Hello,

Our regional forest fire service is preparing a tender for a heavy-lift FPV quadcopter: four rotors, flown by a pilot through video goggles. Crews on a ridge can wait an hour for a radio, drinking water or a pump part. We want to fly these up to them, and train our pilots on the same aircraft. We expect to call off 400 a year.

It must carry 6 kg underneath and hold it through 2 g manoeuvres. Parcels are up to 100 mm wide and 100 mm deep, and at least 150 mm long. We already own the batteries: eight-cell lithium packs, 29.6 V nominal, 2.4 kg, with XT90 plugs rated at 90 A. Hovering with the full load should draw no more than 1,800 W. Without its battery the aircraft may weigh 2 kg.

With propellers on and battery off, it rides in a vehicle drawer 1.1 m square and 100 mm high inside. We fly in dry weather up to 40 °C, often in dust and ash.

The pilot's camera is the common 19 mm type with an M2 thread in each side. Its angle must be set by hand from level to 30 degrees up. Video is on 5.8 GHz and control on 900 MHz, to suit our goggles and radios. When a crash bends an arm, our workshop must be able to change it with hex keys and a soldering iron.

The lowest bid that meets all this wins, and our ceiling is EUR 1,900 each without battery. The maker will be a small machining and plastics shop that also assembles circuit boards. It can't work carbon fibre, and it has no balancing machine.

Regards,
Procurement, Forest Fire Service

## Design

**What 10 kg in the air asks for**

At the brief's limits the aircraft takes off at 2.0 + 2.4 + 6 = 10.4 kg. That is 102 N, or 25.5 N per rotor in hover. To climb and steer, each rotor should reach nearly twice that, so I set 48 N. Four give 192 N, or 1.9 times the weight, which makes 2 g a fair upper case for the load: 2 × 9.81 × 6 = 118 N.

**The drawer rules out fixed legs**

Fixed legs long enough for a 100 mm parcel would bring the height to nearly 180 mm, and the drawer has 100. So there are none. The aircraft stands on four rubber pads 8 mm high, which are also the seats for the load. With a parcel on, it stands on the parcel. Without one it is 85.5 mm high over the motor shafts.

**Rotor size and spacing**

Hover power decides the propeller. Ideal power at a given thrust goes with one over the diameter, so a 13-inch propeller would need 15% more than a 15-inch one. I take 15 inches (381 mm), with three blades.

The blades turn at about the height of the battery, so the middle must stay free. A reach of 280 mm from centre to motor would leave only 15 mm between discs and bring the tips within 90 mm of the centre. At 375 mm the discs are 149 mm apart and leave a free radius of 184 mm. The swept square is 911 mm.

**Motors**

I estimate 0.52 N m at 5,450 rpm in loaded hover and 1.0 N m at 7,600 rpm for 48 N. Direct drive needs no gears and stays flat. The stator is 43 mm across and 14 long. One of 35 mm and the same length would need half as much force again on each square millimetre of air gap. At 0.026 N m per ampere, hover takes about 20 A in the leads and full throttle 38 A. The rating is 0.7 N m, with 1.2 at peak.

Thrust pulls the shaft upward. A heavy washer on its lower end passes this into the lower 696 bearing, and a wave washer under the shaft's collar preloads the pair. Wound stators, magnets and bearings are bought.

**Arms**

Carbon is out, so the arms are 7075 tube, 16 mm outside with a 0.8 mm wall. At the outer clamp 48 N acts on a lever of 260 mm, which is 12.5 N m. Over a section modulus of 138 mm³ that gives 90 MPa, and about half in hover. A 12 mm tube of the same wall would see 170 MPa. A flat bar of 25 × 4 would see 187 MPa and weigh 2.6 times as much. The tube also protects the three motor leads.

**Two thin plates made into a box**

The price ceiling decides how the frame is made. Cut from one block, it would start as a 4 kg billet and end mostly as chips. Instead there are two flat 7075 plates of 1.5 mm, routed from sheet, with small milled blocks only where a tube is held. The plates are 26 mm apart, because the stack of boards needs 23.5 with the ends of its screws. A 6061 truss web in each side of the waist carries the shear between them, and ten standoffs tie nose, waist and tail.

**An arm that comes out**

Bolting through the tube at its root would weaken it near its highest bending. Each arm is pinched instead in two split clamps, 67 and 111 mm from the centre. The screws come from underneath, so the arms stay fast with the top plate off. A screw in a notch stops the tube when it is pushed in, and one from above keeps it there. At the outer end the tube is bonded in the motor mount, with a 6 mm hollow dowel that sets the motor upright.

**Carrying the load**

Two 16 mm hook-and-loop straps run round the parcel and over the lower chords of the side webs. At 2 g each of the four strap ends carries 118 / 4 = 30 N. The chord, 3.5 high and 4 thick over a 25.7 mm window, then bends with about 12 MPa. The bottom plate's waist is notched to let the straps pass.

**Current and heat**

Four separate controllers out on the arms would get more air, but need four boards and long battery leads. One four-channel board in the middle is cheaper. Two milled heat sinks take its loss into the bottom plate, which becomes the radiator. I estimate 24 W in loaded hover and 1.2 K/W, which gives about 70 °C on a 40 °C day.

At full throttle the motors draw 4 × 33 = 132 A, and the plug is rated at 90. The firmware, still to be written, must therefore set a limit: after 3 s it pulls all four throttles back until the pack gives no more than 90 A. The flight controller sits above on silicone grommets, away from rotor vibration.

**Leads, camera and tail**

Three 16 AWG leads run in each tube, through a nylon bush at its inner end. Two 8 AWG battery leads are clamped behind their solder pads and leave through a nylon-lined window. A PETG fitting at the tail holds the plug and both antennas. The camera turns on its M2 screws between two phenolic cheeks, and squeezed foam washers hold its angle.

**Processes for 400 a year**

Clamps, mounts and heat sinks are milled 6061; round parts are turned. The small lead holders are printed in PA12, so they need no tools. Only the propellers, 800 of each hand, justify moulds. They are PA6 with 30% glass, each with a reamed bore. With no balancing machine, bells and propellers are balanced by hand as separate pieces before they meet.

**Assembly and service**

Clamp halves, heat sinks and transmitter go on the bottom plate first, then the speed controller and clamp caps. Finished arms slide in and are levelled on a jig while the pinch screws are drawn. The leads are soldered, and then webs, flight controller, camera, tail and top plate follow. Propellers come last.

To change an arm, open the battery strap, take off the payload straps and one side web, unsolder three leads, remove the upper pin screw and slacken four pinch screws.

**Check against the brief**

- Payload of 6 kg at 2 g: met in the web chords (12 MPa, where 6061-T6 endures about 95). The grip of the straps is to be tested. The rotors themselves miss it: they reach only about 1.9 g with the full load, and for 3 s at a time. Before release the fire service must say whether that is enough; if not, a full 2 g takes 2 × 102 / 4 = 51 N from each rotor, so another winding or propeller than the model has. The 3 s can't grow either way, since 1.9 g already takes 132 A through a plug rated at 90.
- Parcel size: met from 45 mm wide; narrower parcels lie on less than 9 mm of each pad's 24, and the fire service must be asked whether it can pack them out to 45. A strap uses about 330 of its 550 mm round a 100 × 100 section.
- Hover power of 1,800 W: to be tested. I estimate 50 to 60 A, or 1,480 to 1,780 W, at 10 kg. With legs it may weigh the full 10.4 kg, which takes 1.04^1.5 = 1.06 times as much, or 1,570 to 1,890 W. The upper end would miss the limit, so the test must be flown at that weight. If it draws too much, the propeller must grow: 16 inches takes 15/16 of the ideal power.
- Mass of 2 kg: to be weighed. I budgeted 1,550 g, and the pieces add up to an estimated 1,780 g. That is over my budget but inside the limit.
- Drawer: met, 911 mm square and 85.5 high, against 1,100 and 100, with the legs pulled off.
- Battery and XT90: the plug mates. The pack's size isn't given, so its fit under the strap is to be tested. Full throttle puts 132 A through it for up to 3 s, and staying within 90 A after that depends on firmware still to be written. The plug's maker must confirm those 3 s, or the limit must act at once and cost more of the 2 g.
- 40 °C, dust and ash: to be tested. Only the bearings are shielded, and the boards are open. Both boards therefore need lacquer, which isn't in the model yet, once their parts are soldered on, except on the sockets, the barometer, the faces on the thermal pads and the lead pads. The lead pads lie at least 8 mm apart between centres and must stay ready for the soldering iron.
- Camera angle: met, from 52 degrees down to 72 up, for the level to 30 up asked.
- Radio bands: met with bought units for 5.8 GHz and 900 MHz. Whether these work with the service's goggles and radios is open until it names their systems.
- Arm change: met with the tools named if the spare arm comes complete with motor and propeller. Moving the old ones over also takes a screwdriver and a spanner. Without the levelling jig a motor may stand up to 0.6 degrees off upright.
- Price: not costed, which must be done against the EUR 1,900 before we bid. Sheet plates, the single controller board and untooled printed parts serve it.

Weak spots, the first two still open:

- With one rotor at full thrust and the load held fast, I estimate 150 MPa in the plates, and tight straps add up to 30. That is more than the 150 the sheet endures, though far below its yield of 500. Either the plates get thicker, or I must work out how often this can happen.
- The speed controller has not run at flight current, and must before release.
- There is no fuse, since a blown one would drop the aircraft.
- Nothing keeps out rain.

Another I don't accept: without a load the blades turn only about 55 mm above the ground, where they can hit a stone or a foot. The flight manual therefore tells crews to stay back until the rotors stand still. That holds with legs too, since a raised blade still reaches a shin. Clearance over stones is missed: before release, legs that pull off for the drawer must raise the blades. Their length, their fixing and the landing loads they bring into the frame have to be worked out, and their weight comes out of the 220 g left and adds to the hover power. The model doesn't have these legs yet and still stands on its pads.

design.py (build123d, millimetres) builds the pieces and their assembly, and ends with product, the parts list, where each made piece names the folder of its shop programs. Its other words: bodies: what moves as one, the first standing still; joins: how the copies of a body hold; joints: a tree, each at 0 in the pose drawn; holds_by: the pair that keeps a setting, or hand, or load; lifted: off the floor for this move; stops: copies that meet at the end of a range; cables: drawn only; order: each copy with the way it comes from, and how far; show: about six seconds of the product at work; in_place: wound, tied or threaded where it sits; yearly: how many are made in a year; spec: the ratings, loads, sizes and flows of such a product; drives: what moves each axis; tools: tool points with their payload; balances: it walks, flies, swims or balances. Part 1 of 3:

FILE: design.py
"""Heavy-lift FPV quadcopter. The nose points to +y; it stands on its four payload pads."""
import functools
import math

from build123d import *


UP = (Align.CENTER, Align.CENTER, Align.MIN)
DOWN = (Align.CENTER, Align.CENTER, Align.MAX)
SIDES = (-1, 1)

# ---- Layout
ARM_REACH = 375  # centre to motor axis
ARMS = {"front left": 135, "front right": 45, "rear right": -45, "rear left": -135}
HANDS = (-1, 1, -1, 1)  # 1 turns anticlockwise from above
BLADE_ANGLES = (17, 36, 90, 89)
WINDOW_ANGLES = (0, 65, 4, 41)
PLATE_T = 1.5
PLATE_GAP = 26
BOTTOM_Z = 8
DECK_Z = BOTTOM_Z + PLATE_T
TOP_Z = DECK_Z + PLATE_GAP
ROOF_Z = TOP_Z + PLATE_T
TUBE_Z = DECK_Z + PLATE_GAP / 2

# ---- Screws
M2, M2_5, M3, M4, M6 = 2, 2.5, 3, 4, 6
TAP_DRILL = {M2_5: 2.05, M3: 2.5, M4: 3.3}
M2_CLEAR, M2_5_CLEAR, M3_CLEAR, M4_CLEAR = 2.2, 2.7, 3.2, 4.3
CAP_HEADS = {M2: (3.8, 1.5), M2_5: (4.5, 2)}  # ISO 4762: diameter, key
BUTTON_HEADS = {M2_5: (4.7, 1.4, 1.5), M3: (5.7, 1.65, 2), M4: (7.6, 2.2, 2.5)}  # ISO 7380: diameter, height, key
NUTS = {M3: (5.5, 2.4, 4), M4: (7, 3.2, 5)}  # ISO 4032 and 10511: across flats, hexagon, with insert
TAPPING_D, TAPPING_L, TAPPING_PILOT, TAPPING_CLEAR = 2.2, 9.5, 1.8, 2.5  # ISO 7049, one length in all the printed pieces

# ---- Plates
WAIST_X, WAIST_Y = 54, 73
LOBE_END, LOBE_HALF = 118.5, 12
LOWER_LOBE_HALF = 13  # room for the clamps' pinch screws
LOBE_STEP, LOBE_ROOT_HALF = 87, 16
NOSE_HALF, NOSE_END = 30, 108
NOSE_NOTCH_Y = 99.5
NOSE_SLOT_HALF, NOSE_MOUTH_HALF = 3.5, 8
NOSE_WINDOW = (12, 63, 73.5)  # half width, from, to
TAIL_EDGE = [(29, -WAIST_Y), (26.5, -128), (18.5, -153)]
TAIL_NOTCH_HALF, TAIL_NOTCH_Y = 15.7, -149
TAIL_SLOT_X, TAIL_SLOT_Y, TAIL_SLOT = 14.3, -88, (10.5, 30)
TAIL_WINDOW_Y, TAIL_WINDOW, TAIL_WINDOW_R = -122, (25, 16.5), 2
VENT_HALF, VENT_Y = 10.5, (13, 22, 28)  # apex, shoulder, base
TIE_HOLE_AT, TIE_HOLE_D = (18, 68), 2
STRAP_SLOT_X, STRAP_SLOT = 36, (4, 33)
WAIST_NOTCH = (45, 30)  # x and half length; in the bottom plate, for the payload straps
PAYLOAD_PAD_AT, PAYLOAD_PAD = (26, 49.5), (24, 10, BOTTOM_Z)  # the load lies on these, clear of all screw heads
AIR_HOLE_D = 22  # under the boards
FLOOR_WINDOWS = [(0, 39, 25, 26), (0, -39, 25, 26), (0, -88, 24, 28)]  # x, y, width, length: under the battery pads and the transmitter
FLOOR_SLOTS = [(22.5, 85, 7, 22), (30, 62.5, 19, 9), (30, -62.5, 19, 9)]  # the same, on each side
LOBE_WINDOW_AT, LOBE_WINDOW = 93, (19, 8)  # in the bottom plate
CORNER_R = 1.2
STANDOFF_ROWS = [(22, 101.5), (15, 58.5), (15, -58.5), (22, -124), (11, -144.5)]
STANDOFFS = [(side * x, y) for x, y in STANDOFF_ROWS for side in SIDES]
STANDOFF_D, STANDOFF_THREAD = 5, 6
PAD, PAD_Y, PAD_CORNER = (62, 22, 2), 42.5, 0.5

# ---- Side webs; places are measured from the middle of the lower edge
WEB_X, WEB_T, WEB_HALF, WEB_CHORD = 50, 4, 36, 3.5
WEB_CROWN, WEB_FALL = 8, 1  # only the crown, of this half length, touches the top plate
WEB_SIDE_WINDOW = [(4.3, WEB_CHORD), (30, WEB_CHORD), (30, 7.5), (34, 11), (34, 22.4)]
WEB_MIDDLE_WINDOW, WEB_APEX = [(32.7, 23.5), (9, 24.4), (7, 21)], (0, 2.7, 6)  # half of it; its lowest corner and radius
WEB_FOOT_Y, WEB_CROWN_Y, WEB_THREAD, WEB_DRILL = 33.3, 4.5, 6, 6.8

# ---- Battery leads' clamp and guide
PHASE_LEAD_D, BATTERY_LEAD_D, WIRE_D, COAX_D = 3, 6, 0.8, 2.5  # 16 AWG, 8 AWG, 30 AWG, RG316
PRINT_WALL, PRINT_FIT = 0.9, 0.3
SADDLE_ROW, GUIDE_ROW = STANDOFF_ROWS[2:4]
SADDLE_LEAD_X, SADDLE_Z, SADDLE_W, SADDLE_GRIP = 7, 17.5, 7, 0.4
SADDLE_CAP_T, SADDLE_ARCH = 3, 1.4
SADDLE_H = TAPPING_L - SADDLE_CAP_T
GUIDE_FLANGE, GUIDE_T, GUIDE_PROUD = 2, 1.2, 0.8

# ---- Arms; places are measured along the arm from the centre
TUBE_D, TUBE_WALL = 16, 0.8
TUBE_START, TUBE_END = 61, 330
SOCKET_D = TUBE_D + 0.1  # a slip fit on drawn tube, which the clamps close and epoxy fills in the mount
INNER_AT, OUTER_AT, PIN_HOLE_D = 67, 111, 3.1  # the screws at the inner clamp's middle also pin the tube
CLAMP_SCREWS = [(54, 0), (76, -8.6), (76, 8.6)]
CLAMP_SPLIT = 0.6  # gap left between half and cap for the pinch screws to close
CLAMP_H = (PLATE_GAP - CLAMP_SPLIT) / 2
CLAMP_HALF, CLAMP_CORNER, CLAMP_MOUTH = 12.5, 1.5, (0.6, 0.9)  # the mouth's lead-in: across, along
INNER_CLAMP = [(50, 3.2), (69, CLAMP_HALF), (72, CLAMP_HALF), (79, 11)]  # half of the plan
TONGUE_END, TONGUE_T = 63.5, 4.6
EAR_L, FLANK_H = 6, 8  # the inner clamp has its full height only at the pinch screws
CLAMP_THREAD, CLAMP_DRILL = 5.6, 6.6
OUTER_CLAMP_L, OUTER_TAPER_Y, OUTER_TIP_L = 9, 7.5, 4.5
PINCH_AT, PINCH_Y, PINCH_THREAD, PINCH_DRILL = 70.5, 10.2, 6.5, 8  # beside the tube, from underneath
BUSH_BORE, BUSH_L, BUSH_RIM, BUSH_PLAY, BUSH_GROOVE_R = 10, 9, 1.5, 0.2, 6
DOWEL_HOLE_D, DOWEL_PLAY, BOLT_SLEEVE_BORE, BOLT_SLEEVE_EDGE = 6, 0.03, 4.2, 0.4  # reamed H7, in mount and tube

# ---- Motor mount; x runs outward from the motor axis, z from the tube's axis
SLEEVE_D, SLEEVE_START, SLEEVE_END = 21, -72, -44
SOCKET_END = TUBE_END - ARM_REACH + 0.3
NECK_END, NECK_SPREAD = -22, 23  # the neck's top and bottom sweep out to this half width; the flare trims them
NECK_POCKET, NECK_POCKET_Z, NECK_POCKET_R = [(-41.5, 7.5), (-25, 13.5)], -3.2, 3.2  # underneath
SEAT_R, SEAT_Z, SEAT_T = 24, -2, 3
SEAM_X, SEAM_W, SEAM_DEEP = -66.5, 1, 0.4  # the line that sets off the sleeve's collar
MOUNT_BOLT_X, SPOT_D, SPOT_Z = -60, 10, 9.5
BOLT_SLEEVE_D, BOLT_SLEEVE_L = DOWEL_HOLE_D - DOWEL_PLAY, 2 * SPOT_Z
WIRE_HOLE_D, WIRE_HOLE_Z, CHANNEL_X = 10, 2.8, -35  # a channel as wide as the hole runs from the seat to this centre
CLIP_SCREW_AT, CLIP_FOOT_D, CLIP_FOOT_H = (-19, 7.6), 4.8, TAPPING_L - SEAT_T  # the screws' points end in the feet, 1.6 under the winding
CLIP_SPAN, CLIP_WING_X = (-23, -28.5), -26  # where it bears on the leads, and where it enters the channel
CLIP_T, CLIP_GRIP, CLIP_PLAY = 1.4, 0.2, 0.4
PILOT_D, PILOT_H = 18, 1
SEAT_VENT_D, SEAT_VENT_R, SEAT_VENT_ANGLES = 11, 16.5, (-90, 0, 90)
MOTOR_PCD = 30  # standard face of 42 and 43 mm motors: 4 x M4 on 30

# ---- Motor 4314, 12 teeth and 14 magnets; z from the seat
BEARING_BORE, BEARING_D, BEARING_W, INNER_RING_D, BALL_D = 6, 15, 5, 8.9, 2.8  # 696
POCKET_D = BEARING_D - 0.012  # N7; retaining compound keeps the rings from creeping when the base is hot
LUG_D, LUG_H, LUG_FILLET = 8, 6, 3.5
BASE_HUB_D, COLUMN_BORE = 21.5, 13.4
STATOR_D, STATOR_BORE, STATOR_Z, STATOR_H = 43, 19, 10.5, 14
STATOR_TOP = STATOR_Z + STATOR_H
GLUE = 0.04  # play on a bonded diameter
TEETH, TOOTH_W, YOKE_D, SHOE_W, SHOE_T = 12, 2.8, 23, 8.6, 1.1
COIL_SPAN, COIL_T = (12.2, 19.6), (1.5, 2.4)
AIR_GAP = 0.5
POLES, MAGNET_W, MAGNET_T = 14, 7, 1.5
BELL_D = 50
RING_BORE = STATOR_D + 2 * (AIR_GAP + MAGNET_T)
RING_Z, RING_TOP = 9.5, 27.5
FINGER_H, FINGER_PLAY = 1.5, 0.1
CAP_BORE, CAP_UNDER, CAP_TOP, CAP_EDGE = 44.6, 28.5, 31, 0.8
PROP_SEAT_D, PROP_SEAT_Z = 26, 33.5
SERRATIONS, SERRATION_R, SERRATION_DEEP = 24, 11, 0.4
WINDOWS, WINDOW_R, SPOKE_W, WINDOW_CORNER, WINDOW_EDGE = 5, (14.3, 22.2), 4, 2.2, 0.8
SHAFT_SEAT_D, SHAFT_PRESS = 6.5, 0.03
JOURNAL_D, COLLAR_D = BEARING_BORE - 0.005, 8.6
WAVE_D, WAVE_BORE, WAVE_GAP = 8.8, 6.2, 0.6  # the wave washer's room between the upper inner ring and the collar
COLLAR_Z = STATOR_TOP + WAVE_GAP
SHAFT_TOP, SHAFT_THREAD_Z = 65, 46.5
SHAFT_TAP, SHAFT_DRILL = 7, 10
SHAFT_RELIEF, SHAFT_SEAT_END, SHAFT_LEAD = (1, 0.15), 32.7, 0.7
TIP_BORE_D, TIP_BORE_L, CENTRE_D = 2.5, 10, 3.1
END_WASHER_D, WASHER_T = 9, 1  # DIN 7349 M3

# ---- Propeller 15 x 8, three blades; z from the underside of the hub
PROP_D, BLADES = 381, 3
HUB_D, HUB_H, HUB_BORE, HUB_DRAFT = 28, 14, 6.05, 0.5
HUB_POCKETS, HUB_POCKET_R, HUB_RIB, HUB_SKIN = 6, (6.5, 11), 2.4, 3
BLADE_ROWS = [  # radius, leading edge ahead, trailing edge behind, their heights, thickness
    (10, 7.0, 8.0, 10.8, 2.4, 6.4),
    (23, 7.8, 10.2, 11.6, 1.5, 4.9),
    (36, 8.9, 13.0, 12.3, 1.0, 4.4),
    (49, 9.7, 15.3, 12.6, 0.8, 3.9),
    (62, 10.2, 16.8, 12.6, 0.8, 3.5),
    (75, 10.5, 17.6, 12.5, 1.2, 3.2),
    (88, 10.5, 17.6, 12.2, 2.0, 2.9),
    (101, 10.3, 16.9, 11.7, 3.0, 2.7),
    (114, 9.9, 15.4, 11.2, 4.0, 2.5),
    (127, 9.4, 13.6, 10.7, 4.8, 2.3),
    (140, 8.8, 11.7, 10.2, 5.5, 2.1),
    (153, 8.2, 9.8, 9.8, 6.0, 1.9),
    (166, 7.5, 8.0, 9.5, 6.5, 1.7),
    (179, 6.7, 6.2, 9.2, 6.9, 1.5),
    (192, 5.8, 4.4, 9.0, 7.3, 1.3),
]
CAMBER, TRAILING_LAND = 0.035, 0.7
TIP_R, TIP_Y = 10, -3  # the tip's rounding, and where it meets the swept circle
PROP_WASHER_D, PROP_WASHER_T, PROP_WASHER_BORE, PROP_WASHER_EDGE = 20, 2, 6.2, 0.8
PROP_NUT_H = 9.1

# ---- Camera: 19 mm micro size, M2 side threads, M12 lens
CAMERA_Y, CAMERA_W, CAMERA_L, CAMERA_THREAD = 97, 19, 12, 4
LENS_STEPS = [(15, 10), (12, 15), (17, 23)]  # diameter, end ahead of the pivot
CAMERA_TILT = (-52, 72)  # the lens meets the plates; flown at 0 to 35
CHEEK_X, CHEEK_SPAN, CHEEK_T = 13.4, (75, 103), 2.5
CHEEK_TABS = [(78, 87), (94, 103)]
TAB_PLAY, RELIEF_D = 0.2, 2.2
CHEEK_WINDOW_Y, CHEEK_WINDOW = 83, (9, 13)
CAMERA_WASHER_D, CAMERA_WASHER_T, CAMERA_WASHER_HOLE = 12, 4, 4  # self-adhesive foam, squeezed by a third
CAMERA_WASHER_X = (CAMERA_W / 2 + CHEEK_X - CHEEK_T / 2 - CAMERA_WASHER_T) / 2

# ---- Boards, on the standard 30.5 mm square
STACK_PITCH, BOARD_T, BOARD_HOLE_D = 30.5, 1.6, 4
ESC_SIZE, ESC_CORNER = (68, 94), 6
FC_SIZE, FC_CORNER = (42, 42), 4
GROMMET_D, GROMMET_H = 6.4, 7.4
STACK_Z = DECK_Z + NUTS[M3][1]
ESC_Z = STACK_Z + (GROMMET_H - BOARD_T) / 2
FC_Z = ESC_Z + GROMMET_H
PHASE_PAD_X, PHASE_PAD_YS = 31, (7, 15, 23)
BATTERY_PAD_X, BATTERY_PAD_Y = 13, -28.5
CAPACITOR_D, CAPACITOR_H, CAPACITOR_FOOT = 10, 12.5, (10.3, 10.3, 2)
CAPACITORS = [(x, side * 39) for side in SIDES for x in (-23, 0, 23)]
TRANSISTOR_H = 1
SINK_X, SINK_L, SINK_LAND, SINK_SCREW_Y = 22.5, 66, 6.4, 22  # one land under the high sides' vias, a lower one under the low sides' cases
SINK_CHANNEL_YS, SINK_CHANNEL_W, SINK_CHANNEL_H = (5, 11, 17), 4, 2
SINK_BOSS_YS, SINK_BOSS_D = (-30, 0, 30), 5.2
SINK_RECESS_L, SINK_RECESS_R = 24.4, 1.5
GAP_PAD, GAP_PAD_Y, GAP_PAD_SQUEEZE = (6, 22, 1.5), PHASE_PAD_YS[1], 0.3
SINK_BOSS_H = ESC_Z - DECK_Z
SINK_H = SINK_BOSS_H - GAP_PAD[2] + GAP_PAD_SQUEEZE
SOCKET_DEPTH, SOCKET_H, PLUG_IN, PLUG_OUT, PLUG_H, PLUG_GRIP = 4.3, 2.9, 3, 2, 1.9, 0.04  # JST SH, 1 mm pitch
ESC_SOCKET = (11.5, 44.3, 0)  # x, y and turn; unturned, its mouth looks to +y
FC_SOCKETS = {"speed controller": (4, 18.3, 0), "camera": (-6.5, 18.3, 0), "receiver": (18.3, 5, -90), "video": (18.3, -4.5, -90)}
WIDE_WAYS, NARROW_WAYS, VIDEO_WAYS = 8, 4, 6  # the 9 V video lead fits no 5 V socket
USB_AT, USB_PEGS, USB_PEG_D = (-17.4, 0), (2.605, 2.89), 0.65  # USB-C socket for setting up, and its two pegs
VTX_Y, VTX_SIZE, VTX_FINS, VTX_FIN_H = -88, (37, 37, 12), 12, 4
RECEIVER_AT, RECEIVER_SIZE, TAPE_T = (7, -126), (13, 20, 5), 1

# ---- Tail fitting; y and z from the middle of its standoffs on the bottom plate
FITTING_HALF, FITTING_SLEEVE_D, FITTING_FIT = 15.5, 8.8, 0.3
XT90_AT, XT90_TILT, XT90_SIZE = (-6.8, 36.5), 38, (22, 33, 10.6)  # standard face: XT90, pins 4.5 at 11
XT90_PITCH, XT90_PIN_D, XT90_GRIP, XT90_GRIP_Z = 11, 4.5, (8, 4, 0.7), 20
CRADLE_L, CRADLE_WALL_H, CRADLE_FLOOR = 30, 8, 4.5
CATCH_T, CATCH_ROOT, CATCH_SLIT = 3, 1, 0.8  # the cradle's walls as spring arms
CATCH_SCREW_DROP = 3  # under the plug
FITTING_POCKET, FITTING_WEB = [(-6, 2.5), (-17.5, 2.5), (-17.5, 7), (-14.4, 24), (-10.2, 28.5), (-6, 24)], 12  # one in each side, with a steep roof
LEAD_GAP_W, LEAD_GAP_UP = 18, 1.5  # between the shoulders behind the plug
SMA_AT, SMA_TILT, SMA_WALL = (-19, 15), 10, 2.5
SMA_D, SMA_PITCH, SMA_AF, SMA_THREAD, SMA_NUT_H = 6.35, 0.706, 8, 11, 2  # standard face: SMA, 1/4-36
DIPOLE_AT, DIPOLE_SPAN, DIPOLE_SLEEVE_D, DIPOLE_BLOCK = (-24.5, 4), 162, 4.2, (12, 6, 5)
FOOT_END, FOOT_H, CLIP_THROAT, COAX_HOLE_D = -29, 7, 3.4, 3
ANTENNA_L, ANTENNA_CAP_D, ANTENNA_CAP_L, ANTENNA_STEM_D = 170, 16.5, 20, 3.6

# ---- Battery strap, slack as it lies without a battery
STRAP_W, STRAP_T, STRAP_BULGE, STRAP_RISE = 30, 1.5, 52, 25
STRAP_TIP_X, BUCKLE_X = 41, -32

# ---- Payload straps, drawn up under the bottom plate
LOAD_STRAP_Y, LOAD_STRAP_W, LOAD_STRAP_T, LOAD_STRAP_FOLDS = 20.8, 16, 1, 3


def turned(x, y, degrees):
    a = math.radians(degrees)
    return x * math.cos(a) - y * math.sin(a), x * math.sin(a) + y * math.cos(a)


def on_arms(points):
    return [turned(u, v, angle) for angle in ARMS.values() for u, v in points]


def square(pitch, y=0):
    return [(a * pitch / 2, y + b * pitch / 2) for a in SIDES for b in SIDES]


def both_sides(half):
    """A closed outline from its right half."""
    return half + [(-p[0], *p[1:]) for p in reversed(half)]


def rounded_outline(corners):
    """A face through corners (x, y, radius)."""
    arcs = []
    for before, (x, y, radius), after in zip(corners[-1:] + corners, corners, corners[1:] + corners[:1]):
        corner = Vector(x, y)
        back, ahead = ((Vector(p[:2]) - corner).normalized() for p in (before, after))
        half = math.radians(back.get_angle(ahead)) / 2
        leg, inset = radius / math.tan(half), radius / math.sin(half) - radius
        arcs.append((corner + back * leg, corner + (back + ahead).normalized() * inset, corner + ahead * leg))
    edges = [edge for arc, following in zip(arcs, arcs[1:] + arcs[:1]) for edge in (Edge.make_three_point_arc(*arc), Edge.make_line(arc[2], following[0]))]
    with BuildSketch() as sketch:
        make_face(edges)
    return sketch.sketch


def half_section(points):
    """A face through (radius, z), to revolve about Z."""
    with BuildSketch(Plane.XZ) as sketch:
        with BuildLine():
            Polyline(points, close=True)
        make_face()
    return sketch.sketch


def sector_windows(count, radii, rib, corner):
    """Windows in a ring between straight ribs; the first lies about +x."""
    with BuildSketch() as sketch:
        Circle(radii[1])
        Circle(radii[0], mode=Mode.SUBTRACT)
        with PolarLocations(radii[1], count, start_angle=180 / count):
            Rectangle(2 * radii[1], rib, mode=Mode.SUBTRACT)
        fillet(sketch.vertices(), corner)
    return sketch.sketch


def drill_point(d):
    """Height of a 140 degree drill's cone."""
    return d / 2 * math.tan(math.radians(20))


def tapped_hole(d, thread, drilled):
    """The room of a blind tapped hole, from z = 0 upward."""
    r = TAP_DRILL[d] / 2
    with BuildPart() as hole:
        revolve(half_section([(0, 0), (d / 2, 0), (d / 2, thread), (r, thread), (r, drilled), (0, drilled + drill_point(2 * r))]), Axis.Z)
    return hole.part


# ======== Frame
# Clamps, standoffs and side webs make one box of the two plates. With the full load, full throttle gives them 35 MPa, a full pitch command 50, a full roll command 90,
# tight straps up to 30 more, and one rotor's full thrust with the load held fast 150; the sheet endures 150 and yields at 500; the lowest mode is at 30 Hz

INNER_SCREWS, OUTER_SCREWS, PIN_SCREWS = on_arms(CLAMP_SCREWS), on_arms([(OUTER_AT, 0)]), on_arms([(INNER_AT, 0)])
PLATE_SCREWS = INNER_SCREWS + OUTER_SCREWS + STANDOFFS
PINCH_SCREWS = on_arms([(u, side * PINCH_Y) for u in (PINCH_AT, OUTER_AT) for side in SIDES])
SINK_SCREWS = [(a * SINK_X, b * SINK_SCREW_Y) for a in SIDES for b in SIDES]
BOARD_SCREWS = [(side * (SINK_X + SINK_LAND), y) for side in SIDES for y in SINK_BOSS_YS]
WEB_FOOT_SCREWS, WEB_CROWN_SCREWS = ([(a * WEB_X, b * y) for a in SIDES for b in SIDES] for y in (WEB_FOOT_Y, WEB_CROWN_Y))


def plate_outline(lobe_half, forked):
    """Nose, four lobes, waist and tail. The top plate's nose is forked back to a window; the bottom plate's waist is notched."""
    def lobe(side):
        notch_x, notch_y = WAIST_NOTCH
        waist = [(WAIST_X, WAIST_X - LOBE_ROOT_HALF * math.sqrt(2), 2)] if forked else [(notch_y + LOBE_ROOT_HALF * math.sqrt(2), notch_y, 2), (notch_x, notch_y, 3)]
        points = [(WAIST_Y * math.sqrt(2) - lobe_half, lobe_half, 2), (LOBE_END, lobe_half, 1), (LOBE_END, -lobe_half, 1), (LOBE_STEP + 2, -lobe_half, CORNER_R),
                  (LOBE_STEP - 1, -LOBE_ROOT_HALF, 1)]
        return [(x, side * y, r) for x, y, r in [(*turned(u, v, 45), r) for u, v, r in points] + waist][::side]

    slot_in, slot_out = CHEEK_X - (CHEEK_T + TAB_PLAY) / 2, CHEEK_X + (CHEEK_T + TAB_PLAY) / 2
    slot_end = CHEEK_TABS[1][0] - CHEEK_T / 2
    half, start, end = NOSE_WINDOW
    fork = [(half, start, CORNER_R), (half, end, CORNER_R), (NOSE_SLOT_HALF, end, 1), (NOSE_SLOT_HALF, NOSE_NOTCH_Y - 3.5, 1), (NOSE_MOUTH_HALF, NOSE_NOTCH_Y, 1)]
    nose = [(slot_in, NOSE_NOTCH_Y, 1), (slot_in, slot_end, CORNER_R), (slot_out, slot_end, CORNER_R), (slot_out, CHEEK_SPAN[1], 1), (slot_out + 2, NOSE_END, 1),
            (NOSE_HALF - 4, NOSE_END, 2), (NOSE_HALF, NOSE_END - 4, 2), (NOSE_HALF, WAIST_Y, 2)]
    tail = [(*TAIL_EDGE[0], 4), (*TAIL_EDGE[1], 10), (*TAIL_EDGE[2], 1)]
    notch = [(TAIL_NOTCH_HALF, TAIL_EDGE[2][1], 0.5), (TAIL_NOTCH_HALF, TAIL_NOTCH_Y, CORNER_R)]
    return rounded_outline(both_sides((fork if forked else []) + nose + lobe(1) + lobe(-1) + tail + (notch if forked else []))[::-1])


def cheek_slots():
    start, end = CHEEK_TABS[0]
    with BuildSketch() as slots:
        with Locations([(side * CHEEK_X, (start + end) / 2) for side in SIDES]):
            SlotCenterToCenter(end - start - 0.4, CHEEK_T + TAB_PLAY, rotation=90)
    return slots.sketch


def make_top_plate():
    apex, shoulder, base = VENT_Y
    vent = rounded_outline([(0, apex - 1, 2), (VENT_HALF, shoulder, 2), (VENT_HALF, base, CORNER_R), (-VENT_HALF, base, CORNER_R), (-VENT_HALF, shoulder, 2)])
    with BuildPart() as plate:
        with BuildSketch():
            add(plate_outline(LOBE_HALF, forked=True))
            add(cheek_slots(), mode=Mode.SUBTRACT)
            with PolarLocations(0, 2):
                add(vent, mode=Mode.SUBTRACT)
            with GridLocations(2 * STRAP_SLOT_X, 0, 2, 1):
                RectangleRounded(*STRAP_SLOT, 1.5, mode=Mode.SUBTRACT)
            with Locations([(side * TAIL_SLOT_X, TAIL_SLOT_Y) for side in SIDES]):
                RectangleRounded(*TAIL_SLOT, 2, mode=Mode.SUBTRACT)
            with Locations((0, TAIL_WINDOW_Y)):
                RectangleRounded(*TAIL_WINDOW, TAIL_WINDOW_R, mode=Mode.SUBTRACT)
        extrude(amount=PLATE_T)
        with Locations(PLATE_SCREWS + PIN_SCREWS):
            Hole(M3_CLEAR / 2)
        with Locations([(side * TIE_HOLE_AT[0], TIE_HOLE_AT[1]) for side in SIDES]):
            Hole(TIE_HOLE_D / 2)
        with Locations(WEB_CROWN_SCREWS):  # under the battery strap
            Hole(M2_5_CLEAR / 2)
    return plate.part


def make_bottom_plate():
    # like the top plate, but with a notched waist, wider lobes and no notches in nose and tail, and with the holes of the board stack and the transmitter; it also spreads the speed controller's heat
    with BuildPart() as plate:
        with BuildSketch():
            add(plate_outline(LOWER_LOBE_HALF, forked=False))
            add(cheek_slots(), mode=Mode.SUBTRACT)
            Circle(AIR_HOLE_D / 2, mode=Mode.SUBTRACT)
            for x, y, width, length in FLOOR_WINDOWS + FLOOR_SLOTS:
                with Locations([(side * x, y) for side in SIDES]):
                    RectangleRounded(width, length, 3, mode=Mode.SUBTRACT)
            with PolarLocations(LOBE_WINDOW_AT, len(ARMS), start_angle=45):
                SlotOverall(*LOBE_WINDOW, mode=Mode.SUBTRACT)
        extrude(amount=PLATE_T)
        with Locations(PLATE_SCREWS + PIN_SCREWS + SINK_SCREWS + square(STACK_PITCH) + square(STACK_PITCH, VTX_Y)):
            Hole(M3_CLEAR / 2)
        with Locations(PINCH_SCREWS + WEB_FOOT_SCREWS):
            Hole(M2_5_CLEAR / 2)
    return plate.part


def make_side_web():
    # a truss in each side of the waist takes the shear between the thin plates; the payload straps run round its lower chord, and a USB plug passes its middle window
    # x runs forward, y upward
    with BuildPart() as web:
        with BuildSketch():
            add(rounded_outline(both_sides([(WEB_HALF, 0, 0.5), (WEB_HALF, PLATE_GAP - WEB_FALL, CORNER_R), (WEB_CROWN, PLATE_GAP, 10)])))
            add(rounded_outline([WEB_APEX] + both_sides([(x, y, CORNER_R) for x, y in WEB_MIDDLE_WINDOW])), mode=Mode.SUBTRACT)
            for side in SIDES:
                add(rounded_outline([(side * x, y, CORNER_R) for x, y in WEB_SIDE_WINDOW][::side]), mode=Mode.SUBTRACT)
        extrude(amount=WEB_T)
        with Locations([Location((side * y, z, WEB_T / 2), (turn, 0, 0)) for side in SIDES for y, z, turn in ((WEB_FOOT_Y, 0, -90), (WEB_CROWN_Y, PLATE_GAP, 90))]):
            add(tapped_hole(M2_5, WEB_THREAD, WEB_DRILL), mode=Mode.SUBTRACT)
    return web.part


def make_camera_cheek():
    start, end = (y - CAMERA_Y for y in CHEEK_SPAN)
    tab_edges = [(y - CAMERA_Y, side) for tab in CHEEK_TABS for y, side in zip(tab, SIDES) if y < CHEEK_SPAN[1]]
    with BuildPart() as cheek:
        with BuildSketch():
            with Locations(((start + end) / 2, 0)):
                Rectangle(end - start, PLATE_GAP)
            for a, b in CHEEK_TABS:
                with Locations(((a + b) / 2 - CAMERA_Y, 0)):
                    Rectangle(b - a, PLATE_GAP + 2 * PLATE_T)
            with Locations([(x + side * RELIEF_D / 2, up * PLATE_GAP / 2) for x, side in tab_edges for up in SIDES]):
                Circle(RELIEF_D / 2, mode=Mode.SUBTRACT)
            with Locations((CHEEK_WINDOW_Y - CAMERA_Y, 0)):
                RectangleRounded(*CHEEK_WINDOW, 3, mode=Mode.SUBTRACT)
        extrude(amount=CHEEK_T)
        Hole(M2_CLEAR / 2)
    return cheek.part


def make_standoff():
    with BuildPart() as standoff:
        Cylinder(STANDOFF_D / 2, PLATE_GAP, align=UP)
        chamfer(standoff.edges().filter_by(GeomType.CIRCLE), 0.3)
        with Locations(Location(), Location((0, 0, PLATE_GAP), (180, 0, 0))):
            add(tapped_hole(M3, STANDOFF_THREAD, STANDOFF_THREAD + 2), mode=Mode.SUBTRACT)
    return standoff.part


def rubber_pad(length, width, thickness):
    with BuildPart() as pad:
        with BuildSketch():
            RectangleRounded(length, width, PAD_CORNER)
        extrude(amount=thickness)
    return pad.part


def make_battery_pad():
    return rubber_pad(*PAD)


def make_payload_pad():
    return rubber_pad(*PAYLOAD_PAD)


# The battery leads are clamped behind their pads and touch only nylon on their way out; z from the bottom plate, the origin between a pair of standoffs
POST_D, POST_BORE, POST_H = STANDOFF_D + PRINT_FIT + 2 * PRINT_WALL, STANDOFF_D + PRINT_FIT, PLATE_GAP - PRINT_FIT


def lead_grooves(d):
    """Round both leads, whose axes lie at z = 0."""
    with BuildPart() as grooves:
        with GridLocations(2 * SADDLE_LEAD_X, 0, 2, 1):
            Cylinder(d / 2, SADDLE_W, rotation=(90, 0, 0))
    return grooves.part


def make_lead_saddle():
    with BuildPart() as saddle:
        with Locations((0, 0, SADDLE_Z)):
            Box(2 * SADDLE_ROW[0] - POST_D / 2, SADDLE_W, SADDLE_H, align=DOWN)
            add(lead_grooves(BATTERY_LEAD_D - SADDLE_GRIP), mode=Mode.SUBTRACT)
        with GridLocations(2 * SADDLE_ROW[0], 0, 2, 1):
            Cylinder(POST_D / 2, POST_H, align=UP)
            Hole(POST_BORE / 2)
        Hole(TAPPING_PILOT / 2)
    return saddle.part


def make_saddle_cap():
    with BuildPart() as cap:
        add(lead_grooves(BATTERY_LEAD_D - SADDLE_GRIP + 2 * SADDLE_ARCH))
        split(bisect_by=Plane.XY)
        Box(2 * SADDLE_LEAD_X, SADDLE_W, SADDLE_CAP_T, align=UP)
        add(lead_grooves(BATTERY_LEAD_D - SADDLE_GRIP), mode=Mode.SUBTRACT)
        Hole(TAPPING_CLEAR / 2)
    return cap.part


def make_lead_guide():
    # its rounded collar lines the tail window from below
    (width, length), floor = (size - PRINT_FIT for size in TAIL_WINDOW), POST_H - GUIDE_T
    middle = (0, TAIL_WINDOW_Y - GUIDE_ROW[1])
    with BuildPart() as guide:
        with BuildSketch(Plane.XY.offset(floor)):
            SlotCenterToCenter(2 * GUIDE_ROW[0], POST_D + 1)
            with Locations(middle):
                RectangleRounded(width + 2 * GUIDE_FLANGE, length + 2 * GUIDE_FLANGE, TAIL_WINDOW_R + GUIDE_FLANGE)
        extrude(amount=GUIDE_T)
        with BuildSketch(Plane.XY.offset(floor)):
            with Locations(middle):
                RectangleRounded(width, length, TAIL_WINDOW_R)
        extrude(amount=PLATE_GAP + PLATE_T + GUIDE_PROUD - floor)
        with BuildSketch(Plane.XY.offset(floor)):
            with Locations(middle):
                RectangleRounded(width - 2 * PRINT_WALL, length - 2 * PRINT_WALL, TAIL_WINDOW_R - PRINT_WALL)
        extrude(amount=PLATE_GAP, mode=Mode.SUBTRACT)
        ends = guide.faces().filter_by(Plane.XY).sort_by(Axis.Z)
        fillet([edge for face in (ends[0], ends[-1]) for edge in face.inner_wires()[0].edges()], 0.6)
        with GridLocations(2 * GUIDE_ROW[0], 0, 2, 1):
            Cylinder(POST_D / 2, POST_H, align=UP)
            Hole(POST_BORE / 2)
    return guide.part


# ======== Arms

PIN_HOLE_X, SLEEVE_HOLE_X = INNER_AT - TUBE_START, ARM_REACH + MOUNT_BOLT_X - TUBE_START


def make_arm_tube():
    with BuildPart() as tube:
        with BuildSketch(Plane.YZ):
            Circle(TUBE_D / 2)
            Circle(TUBE_D / 2 - TUBE_WALL, mode=Mode.SUBTRACT)
        extrude(amount=TUBE_END - TUBE_START)
        with Locations((PIN_HOLE_X, 0, 0)):
            Hole(PIN_HOLE_D / 2)
        with Locations((SLEEVE_HOLE_X, 0, 0)):
            Hole(DOWEL_HOLE_D / 2)
        # the notch slides onto the lower pin screw, which stops the arm; notch and dowel leave the motor 0.6 degrees at most, which the levelling jig takes out
        Box(PIN_HOLE_X, PIN_HOLE_D, TUBE_D, align=(Align.MIN, Align.CENTER, Align.MAX), mode=Mode.SUBTRACT)
    return tube.part


def make_lead_bush():
    # lines the tube's inner end, and keeps the motor leads off its edge and off the pin screws; z runs into the tube, x points up
    bore, shank, rim = BUSH_BORE / 2, TUBE_D / 2 - TUBE_WALL - BUSH_PLAY / 2, TUBE_D / 2 - BUSH_PLAY
    with BuildPart() as bush:
        revolve(half_section([(bore + 0.8, -BUSH_RIM), (rim - 0.5, -BUSH_RIM), (rim, 0.5 - BUSH_RIM), (rim, 0), (shank, 0), (shank, BUSH_L - 0.4), (shank - 0.4, BUSH_L),
                              (bore + 0.4, BUSH_L), (bore, BUSH_L - 0.4), (bore, 0.8 - BUSH_RIM)]), Axis.Z)
        with BuildSketch(Plane.YZ.offset(BUSH_GROOVE_R)):
            with Locations((0, PIN_HOLE_X)):
                Circle(M3_CLEAR / 2 + BUSH_PLAY)
        extrude(amount=rim, mode=Mode.SUBTRACT)
        with BuildSketch(Plane.YZ.offset(-BUSH_GROOVE_R)):
            SlotCenterToCenter(2 * PIN_HOLE_X, M3_CLEAR + 2 * BUSH_PLAY, rotation=90)
        extrude(amount=-rim, mode=Mode.SUBTRACT)
    return bush.part


def make_bolt_sleeve():
    # a hollow dowel through mount and tube, which clocks the motor within 0.2 degrees; bolt and nut seat on it, and it keeps the leads off the bolt
    with BuildPart() as sleeve:
        Cylinder(BOLT_SLEEVE_D / 2, BOLT_SLEEVE_L, align=UP)
        chamfer(sleeve.edges().sort_by(Axis.Z)[-1], BOLT_SLEEVE_EDGE)
        Hole(BOLT_SLEEVE_BORE / 2)
    return sleeve.part


# Each clamp is a half on the bottom plate and a cap under the top plate, which two screws from underneath pinch on the tube; the arms stay fast with the top plate off
# z = 0 lies on the piece's plate, the origin on its middle screw, and x runs outward
TONGUE_X, INNER_END, INNER_PINCH_X = TONGUE_END - INNER_AT, INNER_CLAMP[-1][0] - INNER_AT, PINCH_AT - INNER_AT
CLAMP_HOLES = [(u - INNER_AT, v) for u, v in CLAMP_SCREWS]


def inner_clamp_plan():
    side = [(u - INNER_AT, v, CLAMP_CORNER) for u, v in INNER_CLAMP]
    return rounded_outline([(x, -y, r) for x, y, r in side] + side[::-1])


def outer_clamp_plan():
    end = [(OUTER_CLAMP_L / 2, OUTER_TAPER_Y, CLAMP_CORNER), (OUTER_TIP_L / 2, CLAMP_HALF, CLAMP_CORNER)]
    return rounded_outline(both_sides([(x, -y, r) for x, y, r in end[::-1]] + end))


def clamp_block(plan, mouths, pinch_x, tapped):
    """Seat, lead-ins, middle thread and pinch holes."""
    across, along = CLAMP_MOUTH
    with BuildPart() as block:
        extrude(plan, CLAMP_H)
        with Locations((0, 0, PLATE_GAP / 2)):
            Cylinder(SOCKET_D / 2, 4 * TUBE_D, rotation=(0, 90, 0), mode=Mode.SUBTRACT)
        with Locations([Location((x, 0, PLATE_GAP / 2), (0, -math.copysign(90, x), 0)) for x in mouths]):
            Cone(SOCKET_D / 2 + across, SOCKET_D / 2 - across, 2 * along, align=UP, mode=Mode.SUBTRACT)
        Hole(M3 / 2)
        with Locations([Location((pinch_x, side * PINCH_Y, CLAMP_H), (180, 0, 0)) for side in SIDES]):
            if tapped:
                add(tapped_hole(M2_5, PINCH_THREAD, PINCH_DRILL), mode=Mode.SUBTRACT)
            else:
                Hole(M2_5_CLEAR / 2)
    return block.part


def inner_clamp(tapped):
    with BuildPart() as clamp:
        add(clamp_block(inner_clamp_plan(), [INNER_END], INNER_PINCH_X, tapped))
        with Locations((TONGUE_X, 0, TONGUE_T)):
            Box(TUBE_D, 2 * TUBE_D, CLAMP_H, align=(Align.MAX, Align.CENTER, Align.MIN), mode=Mode.SUBTRACT)
        with Locations([(INNER_PINCH_X + side * (EAR_L + TUBE_D) / 2, 0, FLANK_H) for side in SIDES]):
            Box(TUBE_D, 2 * TUBE_D, CLAMP_H, align=UP, mode=Mode.SUBTRACT)
        with Locations(CLAMP_HOLES):
            add(tapped_hole(M3, CLAMP_THREAD, CLAMP_DRILL), mode=Mode.SUBTRACT)
    return clamp.part


def outer_clamp(tapped):
    return clamp_block(outer_clamp_plan(), [side * OUTER_CLAMP_L / 2 for side in SIDES], 0, tapped)


def make_inner_clamp_half():
    return inner_clamp(tapped=False)


def make_inner_clamp_cap():
    return inner_clamp(tapped=True)


def make_outer_clamp_half():
    return outer_clamp(tapped=False)


def make_outer_clamp_cap():
    return outer_clamp(tapped=True)


# The flare leaves the sleeve on a tangent to the seat
FLARE = math.degrees(math.asin(SEAT_R / math.hypot(SLEEVE_END, SLEEVE_D / 2)) - math.atan2(SLEEVE_D / 2, -SLEEVE_END))
MOTOR_HOLES = [turned(MOTOR_PCD / 2, 0, 45 + 90 * k) for k in range(4)]
SEAT_VENTS = [turned(SEAT_VENT_R, 0, angle) for angle in SEAT_VENT_ANGLES]
CLIP_SCREWS = [(CLIP_SCREW_AT[0], side * CLIP_SCREW_AT[1]) for side in SIDES]


def flare_plan():
    x, y = turned(0, SEAT_R, FLARE)
    with BuildSketch() as plan:
        with BuildLine():
            Polyline((x, y), (SLEEVE_END, SLEEVE_D / 2), (SLEEVE_END - 1, SLEEVE_D / 2), (SLEEVE_END - 1, -SLEEVE_D / 2), (SLEEVE_END, -SLEEVE_D / 2), (x, -y))
            ThreePointArc((x, -y), (SEAT_R, 0), (x, y))
        make_face()
    return plan.sketch


@functools.cache
def mount_body():
    """Sleeve, neck and seat without their holes."""
    with BuildPart() as body:
        with BuildSketch(Plane.YZ.offset(SLEEVE_END)) as round_end:
            with BuildLine():
                for k in range(4):
                    CenterArc((0, 0), SLEEVE_D / 2, 45 + 90 * k, 90)
            make_face()
        with BuildSketch(Plane.YZ.offset(NECK_END)):
            with BuildLine():
                Polyline((NECK_SPREAD, SEAT_Z), (-NECK_SPREAD, SEAT_Z), (-NECK_SPREAD, SEAT_Z - SEAT_T), (NECK_SPREAD, SEAT_Z - SEAT_T), close=True)
            make_face()
        loft(ruled=True)
        with Locations((NECK_END, 0, SEAT_Z)):
            Box(3 * SEAT_R, 3 * SEAT_R, SEAT_T, align=(Align.MIN, Align.CENTER, Align.MAX))
        extrude(flare_plan(), SLEEVE_D, both=True, mode=Mode.INTERSECT)
        extrude(round_end.sketch, SLEEVE_END - SLEEVE_START, dir=(-1, 0, 0))
    return body.part


def neck_pocket():
    return rounded_outline([(x, -y, NECK_POCKET_R) for x, y in NECK_POCKET] + [(x, y, NECK_POCKET_R) for x, y in NECK_POCKET[::-1]])


def make_motor_mount():
    # the tube is bonded in its socket, which holds 30 N m against the propeller's 1 N m of gyroscopic moment
    with BuildPart() as mount:
        add(mount_body())
        with BuildSketch(Plane.YZ.offset(SLEEVE_START)):
            Circle(SOCKET_D / 2)
        extrude(amount=SOCKET_END - SLEEVE_START, mode=Mode.SUBTRACT)
        chamfer(mount.edges().filter_by(GeomType.CIRCLE).group_by(Axis.X)[0], 0.5)
        with BuildSketch(Plane.YZ.offset(SEAM_X)):
            Circle(SLEEVE_D)
            Circle(SLEEVE_D / 2 - SEAM_DEEP, mode=Mode.SUBTRACT)
        extrude(amount=SEAM_W, mode=Mode.SUBTRACT)
        with BuildSketch(Plane.YZ.offset(SOCKET_END)):
            with Locations((0, WIRE_HOLE_Z)):
                Circle(WIRE_HOLE_D / 2)
        extrude(amount=NECK_END - SOCKET_END, mode=Mode.SUBTRACT)
        with BuildSketch(Plane.XY.offset(NECK_POCKET_Z)):
            add(neck_pocket())
        extrude(amount=SLEEVE_D, dir=(0, 0, -1), mode=Mode.SUBTRACT)
        with BuildSketch(Plane.XY.offset(SEAT_Z)):
            SlotCenterToCenter(-2 * CHANNEL_X, WIRE_HOLE_D)
        extrude(amount=SLEEVE_D, mode=Mode.SUBTRACT)
        with Locations((MOUNT_BOLT_X, 0, SPOT_Z), Location((MOUNT_BOLT_X, 0, -SPOT_Z), (180, 0, 0))):
            Cylinder(SPOT_D / 2, SLEEVE_D / 2, align=UP, mode=Mode.SUBTRACT)
        with Locations((MOUNT_BOLT_X, 0)):
            Hole(DOWEL_HOLE_D / 2)
        with Locations(MOTOR_HOLES):
            Hole(M4_CLEAR / 2)
        with Locations(CLIP_SCREWS):
            Hole(TAPPING_CLEAR / 2)
        with Locations(SEAT_VENTS):
            Hole(SEAT_VENT_D / 2)
        Hole(PILOT_D / 2)
    return mount.part


def make_lead_clip():
    # presses the three leads flat on the seat, 6.5 under the bell's rim; its tongue covers their channel, flush with the neck; z from the seat
    under, start, (foot_x, foot_y), half = PHASE_LEAD_D - CLIP_GRIP, CLIP_SPAN[0], CLIP_SCREW_AT, (WIRE_HOLE_D - CLIP_PLAY) / 2
    slope, tip = (SLEEVE_D / 2 - SEAT_Z) / (NECK_END - SLEEVE_END), CHANNEL_X - WIRE_HOLE_D / 2
    knee, rise = NECK_END - (under + CLIP_T) / slope, (NECK_END - tip) * slope
    wing = [(start, half), (foot_x, foot_y - 2), (foot_x, foot_y + 2), (start, foot_y + 1), (CLIP_WING_X, half), (CHANNEL_X, half)]
    with BuildPart() as clip:
        with BuildSketch(Plane.XZ):
            Polygon((foot_x, under), (foot_x, under + CLIP_T), (knee, under + CLIP_T), (tip, rise), (tip, rise - CLIP_T), (knee, under), align=None)
        extrude(amount=SEAT_R, both=True)
        with BuildSketch():
            Polygon(wing + [(x, -y) for x, y in wing[::-1]], align=None)
            with Locations((CHANNEL_X, 0)):
                Circle(half)
        extrude(amount=SLEEVE_D, mode=Mode.INTERSECT)
        with Locations(CLIP_SCREWS):
            Cylinder(CLIP_FOOT_D / 2, CLIP_FOOT_H, align=UP)
            Hole(TAPPING_PILOT / 2)
    return clip.part


# ======== Motor

COLUMN_D = STATOR_BORE - GLUE
SPIGOT_D = PILOT_D - 0.1
TOP_BEARING_Z = STATOR_TOP - BEARING_W


def base_plan():
    with BuildSketch() as plan:
        Circle(BASE_HUB_D / 2)
        for angle in (-45, 45):
            SlotCenterToCenter(MOTOR_PCD, LUG_D, rotation=angle)
        fillet([v for v in plan.vertices() if math.hypot(v.X, v.Y) < BASE_HUB_D / 2 + 0.1], LUG_FILLET)
    return plan.sketch


def make_motor_base():
    # a cross of four lugs, and a column with a 696 bearing's pocket in each end
    with BuildPart() as base:
        extrude(base_plan(), LUG_H)
        Cylinder(BASE_HUB_D / 2, STATOR_Z, align=UP)
        Cylinder(COLUMN_D / 2, STATOR_TOP, align=UP)
        Cylinder(SPIGOT_D / 2, PILOT_H, align=DOWN)
        with Locations((0, 0, STATOR_TOP)):
            CounterBoreHole(COLUMN_BORE / 2, POCKET_D / 2, BEARING_W)
        with Locations((0, 0, -PILOT_H)):
            Cylinder(POCKET_D / 2, BEARING_W + PILOT_H, align=UP, mode=Mode.SUBTRACT)
        ends = base.edges().filter_by(GeomType.CIRCLE).group_by(Axis.Z)
        chamfer(ends[0] + ends[-1], 0.3)
        with Locations(MOTOR_HOLES):
            Hole(M4 / 2)
    return base.part

def make_stator_stack():
    # 0.2 mm silicon steel sheets, epoxy coated
    with BuildPart() as stack:
        with BuildSketch():
            Circle(STATOR_D / 2)
            Circle(STATOR_D / 2 - SHOE_T, mode=Mode.SUBTRACT)
            with PolarLocations(STATOR_D / 2, TEETH):
                Rectangle(4 * SHOE_T, SHOE_W, mode=Mode.INTERSECT)
            with PolarLocations(0, TEETH):
                Rectangle(STATOR_D / 2 - SHOE_T / 2, TOOTH_W, align=(Align.MIN, Align.CENTER))
            Circle(YOKE_D / 2)
            Circle(STATOR_BORE / 2, mode=Mode.SUBTRACT)
        extrude(amount=STATOR_H)
    return stack.part


def make_stator_winding():
    # twelve coils of enamelled copper and the ring of their links underneath
    with BuildPart() as coil:
        for radius, t in zip(COIL_SPAN, COIL_T):
            with BuildSketch(Plane.YZ.offset(radius)):
                RectangleRounded(TOOTH_W + 2 * t, STATOR_H + 2 * t, t)
        loft()
        Box(STATOR_D, TOOTH_W, STATOR_H, mode=Mode.SUBTRACT)
    with BuildPart() as winding:
        with Locations((0, 0, STATOR_H / 2)), PolarLocations(0, TEETH):
            add(coil.part)
        revolve(half_section([(13, -2.4), (15, -2.4), (15, -1), (13, -1)]), Axis.Z)
    return winding.part


def raceway(play):
    """The room of a bearing's balls."""
    with BuildPart() as track:
        with Locations((0, 0, BEARING_W / 2)):
            Torus((BEARING_BORE + BEARING_D) / 4, BALL_D / 2 + play)
    return track.part


def make_bearing_outer_ring():
    # with its shields and balls
    r, shield = BEARING_D / 2, INNER_RING_D / 2 + 0.05
    with BuildPart() as ring:
        revolve(half_section([(shield, 0.3), (r - 1.5, 0.3), (r - 1.5, 0), (r, 0), (r, BEARING_W), (r - 1.5, BEARING_W), (r - 1.5, BEARING_W - 0.3), (shield, BEARING_W - 0.3)]), Axis.Z)
        chamfer(ring.edges().filter_by(GeomType.CIRCLE).group_by(SortBy.RADIUS)[-1], 0.2)
        add(raceway(0))
    return ring.part


def make_bearing_inner_ring():
    with BuildPart() as ring:
        Cylinder(INNER_RING_D / 2, BEARING_W, align=UP)
        add(raceway(0.02), mode=Mode.SUBTRACT)
        Hole(BEARING_BORE / 2)
    return ring.part


def make_motor_shaft():
    # journal, collar and press seat with a relief at each shoulder; the standard 6 mm propeller seat with M6; a centre in the bored end
    journal, seat, (relief_w, relief) = JOURNAL_D / 2, (SHAFT_SEAT_D + SHAFT_PRESS) / 2, SHAFT_RELIEF
    centre = (CENTRE_D - TIP_BORE_D) / 2 / math.tan(math.radians(30))
    with BuildPart() as shaft:
        revolve(half_section([
            (0, 0), (journal - 0.3, 0), (journal, 0.3), (journal, COLLAR_Z - relief_w), (journal - relief, COLLAR_Z - relief_w),
            (journal - relief, COLLAR_Z), (COLLAR_D / 2, COLLAR_Z), (COLLAR_D / 2, CAP_UNDER), (seat - relief, CAP_UNDER), (seat - relief, CAP_UNDER + relief_w),
            (seat, CAP_UNDER + relief_w), (seat, SHAFT_SEAT_END), (M6 / 2, SHAFT_SEAT_END + SHAFT_LEAD), (M6 / 2, SHAFT_TOP - SHAFT_LEAD), (M6 / 2 - SHAFT_LEAD, SHAFT_TOP),
            (CENTRE_D / 2, SHAFT_TOP), (TIP_BORE_D / 2, SHAFT_TOP - centre), (TIP_BORE_D / 2, SHAFT_TOP - TIP_BORE_L), (0, SHAFT_TOP - TIP_BORE_L - drill_point(TIP_BORE_D))]), Axis.Z)
        add(tapped_hole(M3, SHAFT_TAP, SHAFT_DRILL), mode=Mode.SUBTRACT)
    return shaft.part


def make_wave_washer():
    # the shaft screw seats on the shaft's end, and thrust goes through its washer into the lower bearing; this spring alone preloads the pair
    # its two turns, crest to crest, take up the bearings' widths and play, and spring back after a push on the bell has laid them flat
    with BuildPart() as washer:
        Cylinder(WAVE_D / 2, WAVE_GAP + 0.2)
        Hole(WAVE_BORE / 2)
    return washer.part


CAP_SPIGOT_D = RING_BORE - GLUE
FINGER_Z = STATOR_TOP - FINGER_H


def serration():
    """The room of a 90 degree groove below z = 0, from the origin along +x."""
    with BuildPart() as groove:
        with BuildSketch(Plane.YZ):
            Polygon((0, -SERRATION_DEEP), (SERRATION_DEEP, 0), (-SERRATION_DEEP, 0), align=None)
        extrude(amount=PROP_SEAT_D / 2)
        Cone(0, SERRATION_DEEP, SERRATION_DEEP, align=DOWN)
    return groove.part


def make_bell_cap():
    with BuildPart() as cap:
        revolve(half_section([
            (SHAFT_SEAT_D / 2, CAP_UNDER + 0.4), (SHAFT_SEAT_D / 2 + 0.4, CAP_UNDER), (CAP_BORE / 2, CAP_UNDER), (CAP_BORE / 2, FINGER_Z), (CAP_SPIGOT_D / 2 - 0.3, FINGER_Z),
            (CAP_SPIGOT_D / 2, FINGER_Z + 0.3), (CAP_SPIGOT_D / 2, RING_TOP), (BELL_D / 2, RING_TOP), (BELL_D / 2, CAP_TOP - CAP_EDGE), (BELL_D / 2 - CAP_EDGE, CAP_TOP),
            (PROP_SEAT_D / 2, CAP_TOP), (PROP_SEAT_D / 2, PROP_SEAT_Z), (SHAFT_SEAT_D / 2, PROP_SEAT_Z)]), Axis.Z)
        with BuildSketch(Plane.XY.offset(CAP_UNDER)):
            add(sector_windows(WINDOWS, WINDOW_R, SPOKE_W, WINDOW_CORNER))
        extrude(amount=CAP_TOP - CAP_UNDER, mode=Mode.SUBTRACT)
        top = [f for f in cap.faces().filter_by(Plane.XY) if abs(f.center().Z - CAP_TOP) < 0.01][0]
        chamfer([e for w in top.inner_wires() if len(w.edges()) > 1 for e in w.edges()], WINDOW_EDGE)
        # serrations under the solid outer ring of the propeller's hub
        with Locations((0, 0, PROP_SEAT_Z)), PolarLocations(SERRATION_R, SERRATIONS):
            add(serration(), mode=Mode.SUBTRACT)
        # fingers that space the magnets
        with Locations((0, 0, FINGER_Z)), PolarLocations(CAP_BORE / 2, POLES):
            Box(4 * MAGNET_T, MAGNET_W + FINGER_PLAY, FINGER_H, align=UP, mode=Mode.SUBTRACT)
    return cap.part


def make_flux_ring():
    # returns half of each pole's 95 uWb at 1.8 T
    with BuildPart() as ring:
        Cylinder(BELL_D / 2, RING_TOP - RING_Z, align=UP)
        Hole(RING_BORE / 2)
    return ring.part


def make_magnet():
    with BuildPart() as magnet:
        with BuildSketch():
            Circle((RING_BORE - GLUE) / 2)
            Circle(STATOR_D / 2 + AIR_GAP, mode=Mode.SUBTRACT)
            Rectangle(BELL_D, MAGNET_W, align=(Align.MIN, Align.CENTER), mode=Mode.INTERSECT)
        extrude(amount=STATOR_H)
    return magnet.part


# ======== Propellers

def mean_line(row, s):
    """(y, z) of a blade section's camber line: s = 0 at the leading edge, 1 at the trailing edge."""
    _, ahead, behind, z_lead, z_trail, _ = row
    return ahead - (ahead + behind) * s, z_lead + (z_trail - z_lead) * s + 4 * CAMBER * (ahead + behind) * s * (1 - s)


def half_thickness(row, s):
    """NACA four-digit thickness, with a land at the trailing edge."""
    naca = 5 * (0.2969 * math.sqrt(s) - 0.126 * s - 0.3516 * s ** 2 + 0.2843 * s ** 3 - 0.1036 * s ** 4)
    return (row[5] - 0.3 * TRAILING_LAND) * naca + TRAILING_LAND / 2 * s


@functools.cache
def propeller_body():
    """Hub and blades of the anticlockwise propeller, without pockets and bore."""
    steps = range(-8, 9)
    with BuildPart() as blade:
        for row in BLADE_ROWS:
            spots = [(1 - math.cos(k * math.pi / 16), math.copysign(1, k)) for k in steps]
            points = [(mean_line(row, s)[0], mean_line(row, s)[1] + side * half_thickness(row, s)) for s, side in spots]
            with BuildSketch(Plane.YZ.offset(row[0])):
                with BuildLine():
                    add(Edge.make_spline([Vector(p) for p in points], parameters=[float(k) for k in steps]))
                    Line(points[-1], points[0])
                make_face()
        loft()
        with BuildSketch():
            with Locations((PROP_D / 2 - TIP_R, TIP_Y)):
                Circle(TIP_R)
            Rectangle(PROP_D / 2 - TIP_R, HUB_D * 2, align=(Align.MIN, Align.CENTER))
        extrude(amount=HUB_H, mode=Mode.INTERSECT)
    with BuildPart() as body:
        Cone(HUB_D / 2, HUB_D / 2 - HUB_H * math.tan(math.radians(HUB_DRAFT)), HUB_H, align=UP)
        with PolarLocations(0, BLADES):
            add(blade.part)
    return body.part


def hub_pockets():
    depth = HUB_H - HUB_SKIN
    with BuildPart() as pocket:
        for z in (0, depth):
            inset = z * math.tan(math.radians(1))
            windows = sector_windows(HUB_POCKETS, (HUB_POCKET_R[0] + inset, HUB_POCKET_R[1] - inset), HUB_RIB + 2 * inset, 1)
            with BuildSketch(Plane.XY.offset(z)):
                add(windows.faces().sort_by(Axis.X)[-1])
        loft(ruled=True)
    with BuildPart() as pockets:
        with PolarLocations(0, HUB_POCKETS, start_angle=180 / HUB_POCKETS):  # a rib behind each blade
            add(pocket.part)
    return pockets.part


@functools.cache
def make_propeller_ccw():
    with BuildPart() as propeller:
        add(propeller_body())
        add(hub_pockets(), mode=Mode.SUBTRACT)
        Hole(HUB_BORE / 2)
    return propeller.part


def make_propeller_cw():
    with BuildPart() as propeller:
        mirror(make_propeller_ccw(), Plane.XZ)
    return propeller.part


def make_propeller_washer():
    with BuildPart() as washer:
        Cylinder(PROP_WASHER_D / 2, PROP_WASHER_T, align=UP)
        chamfer(washer.edges().sort_by(Axis.Z)[-1], PROP_WASHER_EDGE)
        Hole(PROP_WASHER_BORE / 2)
    return washer.part


def make_propeller_nut():
    # DIN 6926 M6
    with BuildPart() as nut:
        with BuildSketch():
            RegularPolygon(5, 6, major_radius=False)
        extrude(amount=5.7)
        revolve(half_section([(0, 0), (7.1, 0), (7.1, 1.1), (4.8, 2.2), (4.8, PROP_NUT_H - 0.8), (4, PROP_NUT_H), (0, PROP_NUT_H)]), Axis.Z)
        Hole(M6 / 2)
    return nut.part


# ======== Camera and electronics

def plug_width(ways):
    return ways + 1


def make_camera():
    # looks along +y; the origin lies on its side threads
    with BuildPart() as camera:
        Box(CAMERA_W, CAMERA_L, CAMERA_W)
        fillet(camera.edges().filter_by(Axis.Y), 2)
        for d, end in LENS_STEPS[:2]:
            Cylinder(d / 2, end, rotation=(-90, 0, 0), align=UP)
        (d, end), start = LENS_STEPS[2], LENS_STEPS[1][1]
        with BuildSketch():
            with BuildLine():
                Polyline((0, start), (d / 2 - 2.5, start), (d / 2, start + 3), (d / 2, end - 0.5), (d / 2 - 0.5, end), (d / 2 - 2, end), (d / 2 - 3, end - 1.5))
                RadiusArc((d / 2 - 3, end - 1.5), (0, end - 0.2), -d * 0.75)
                Line((0, end - 0.2), (0, start))
            make_face()
        revolve(axis=Axis.Y)
        with Locations([Location((side * CAMERA_W / 2, 0, 0), (0, side * 90, 0)) for side in SIDES]):
            Hole(M2 / 2, CAMERA_THREAD)
        with Locations((0, -CAMERA_L / 2, 0)):
            Box(plug_width(NARROW_WAYS), 2 * PLUG_IN, PLUG_H, mode=Mode.SUBTRACT)
    return camera.part


def make_camera_washer():
    # each presses with about 7 N; the pair holds the tilt with 0.06 N m, which 3 N on the lens overcome
    with BuildPart() as washer:
        Cylinder(CAMERA_WASHER_D / 2, CAMERA_WASHER_T, align=UP)
        Hole(CAMERA_WASHER_HOLE / 2)
    return washer.part


def make_speed_controller():
    with BuildPart() as board:
        with BuildSketch() as outline:
            Rectangle(*ESC_SIZE)
            chamfer(outline.vertices(), ESC_CORNER)
        extrude(amount=BOARD_T)
        with Locations(square(STACK_PITCH)):
            Hole(BOARD_HOLE_D / 2)
        with Locations(BOARD_SCREWS):
            Hole(M2_5_CLEAR / 2)
    return board.part


def sink_plan():
    """Both lands, with the inner corners cut off."""
    with BuildSketch() as plan:
        with Locations((SINK_LAND / 2, 0)):
            Rectangle(2 * SINK_LAND, SINK_L)
        chamfer(plan.vertices().group_by(Axis.X)[0], SINK_LAND)
    return plan.sketch
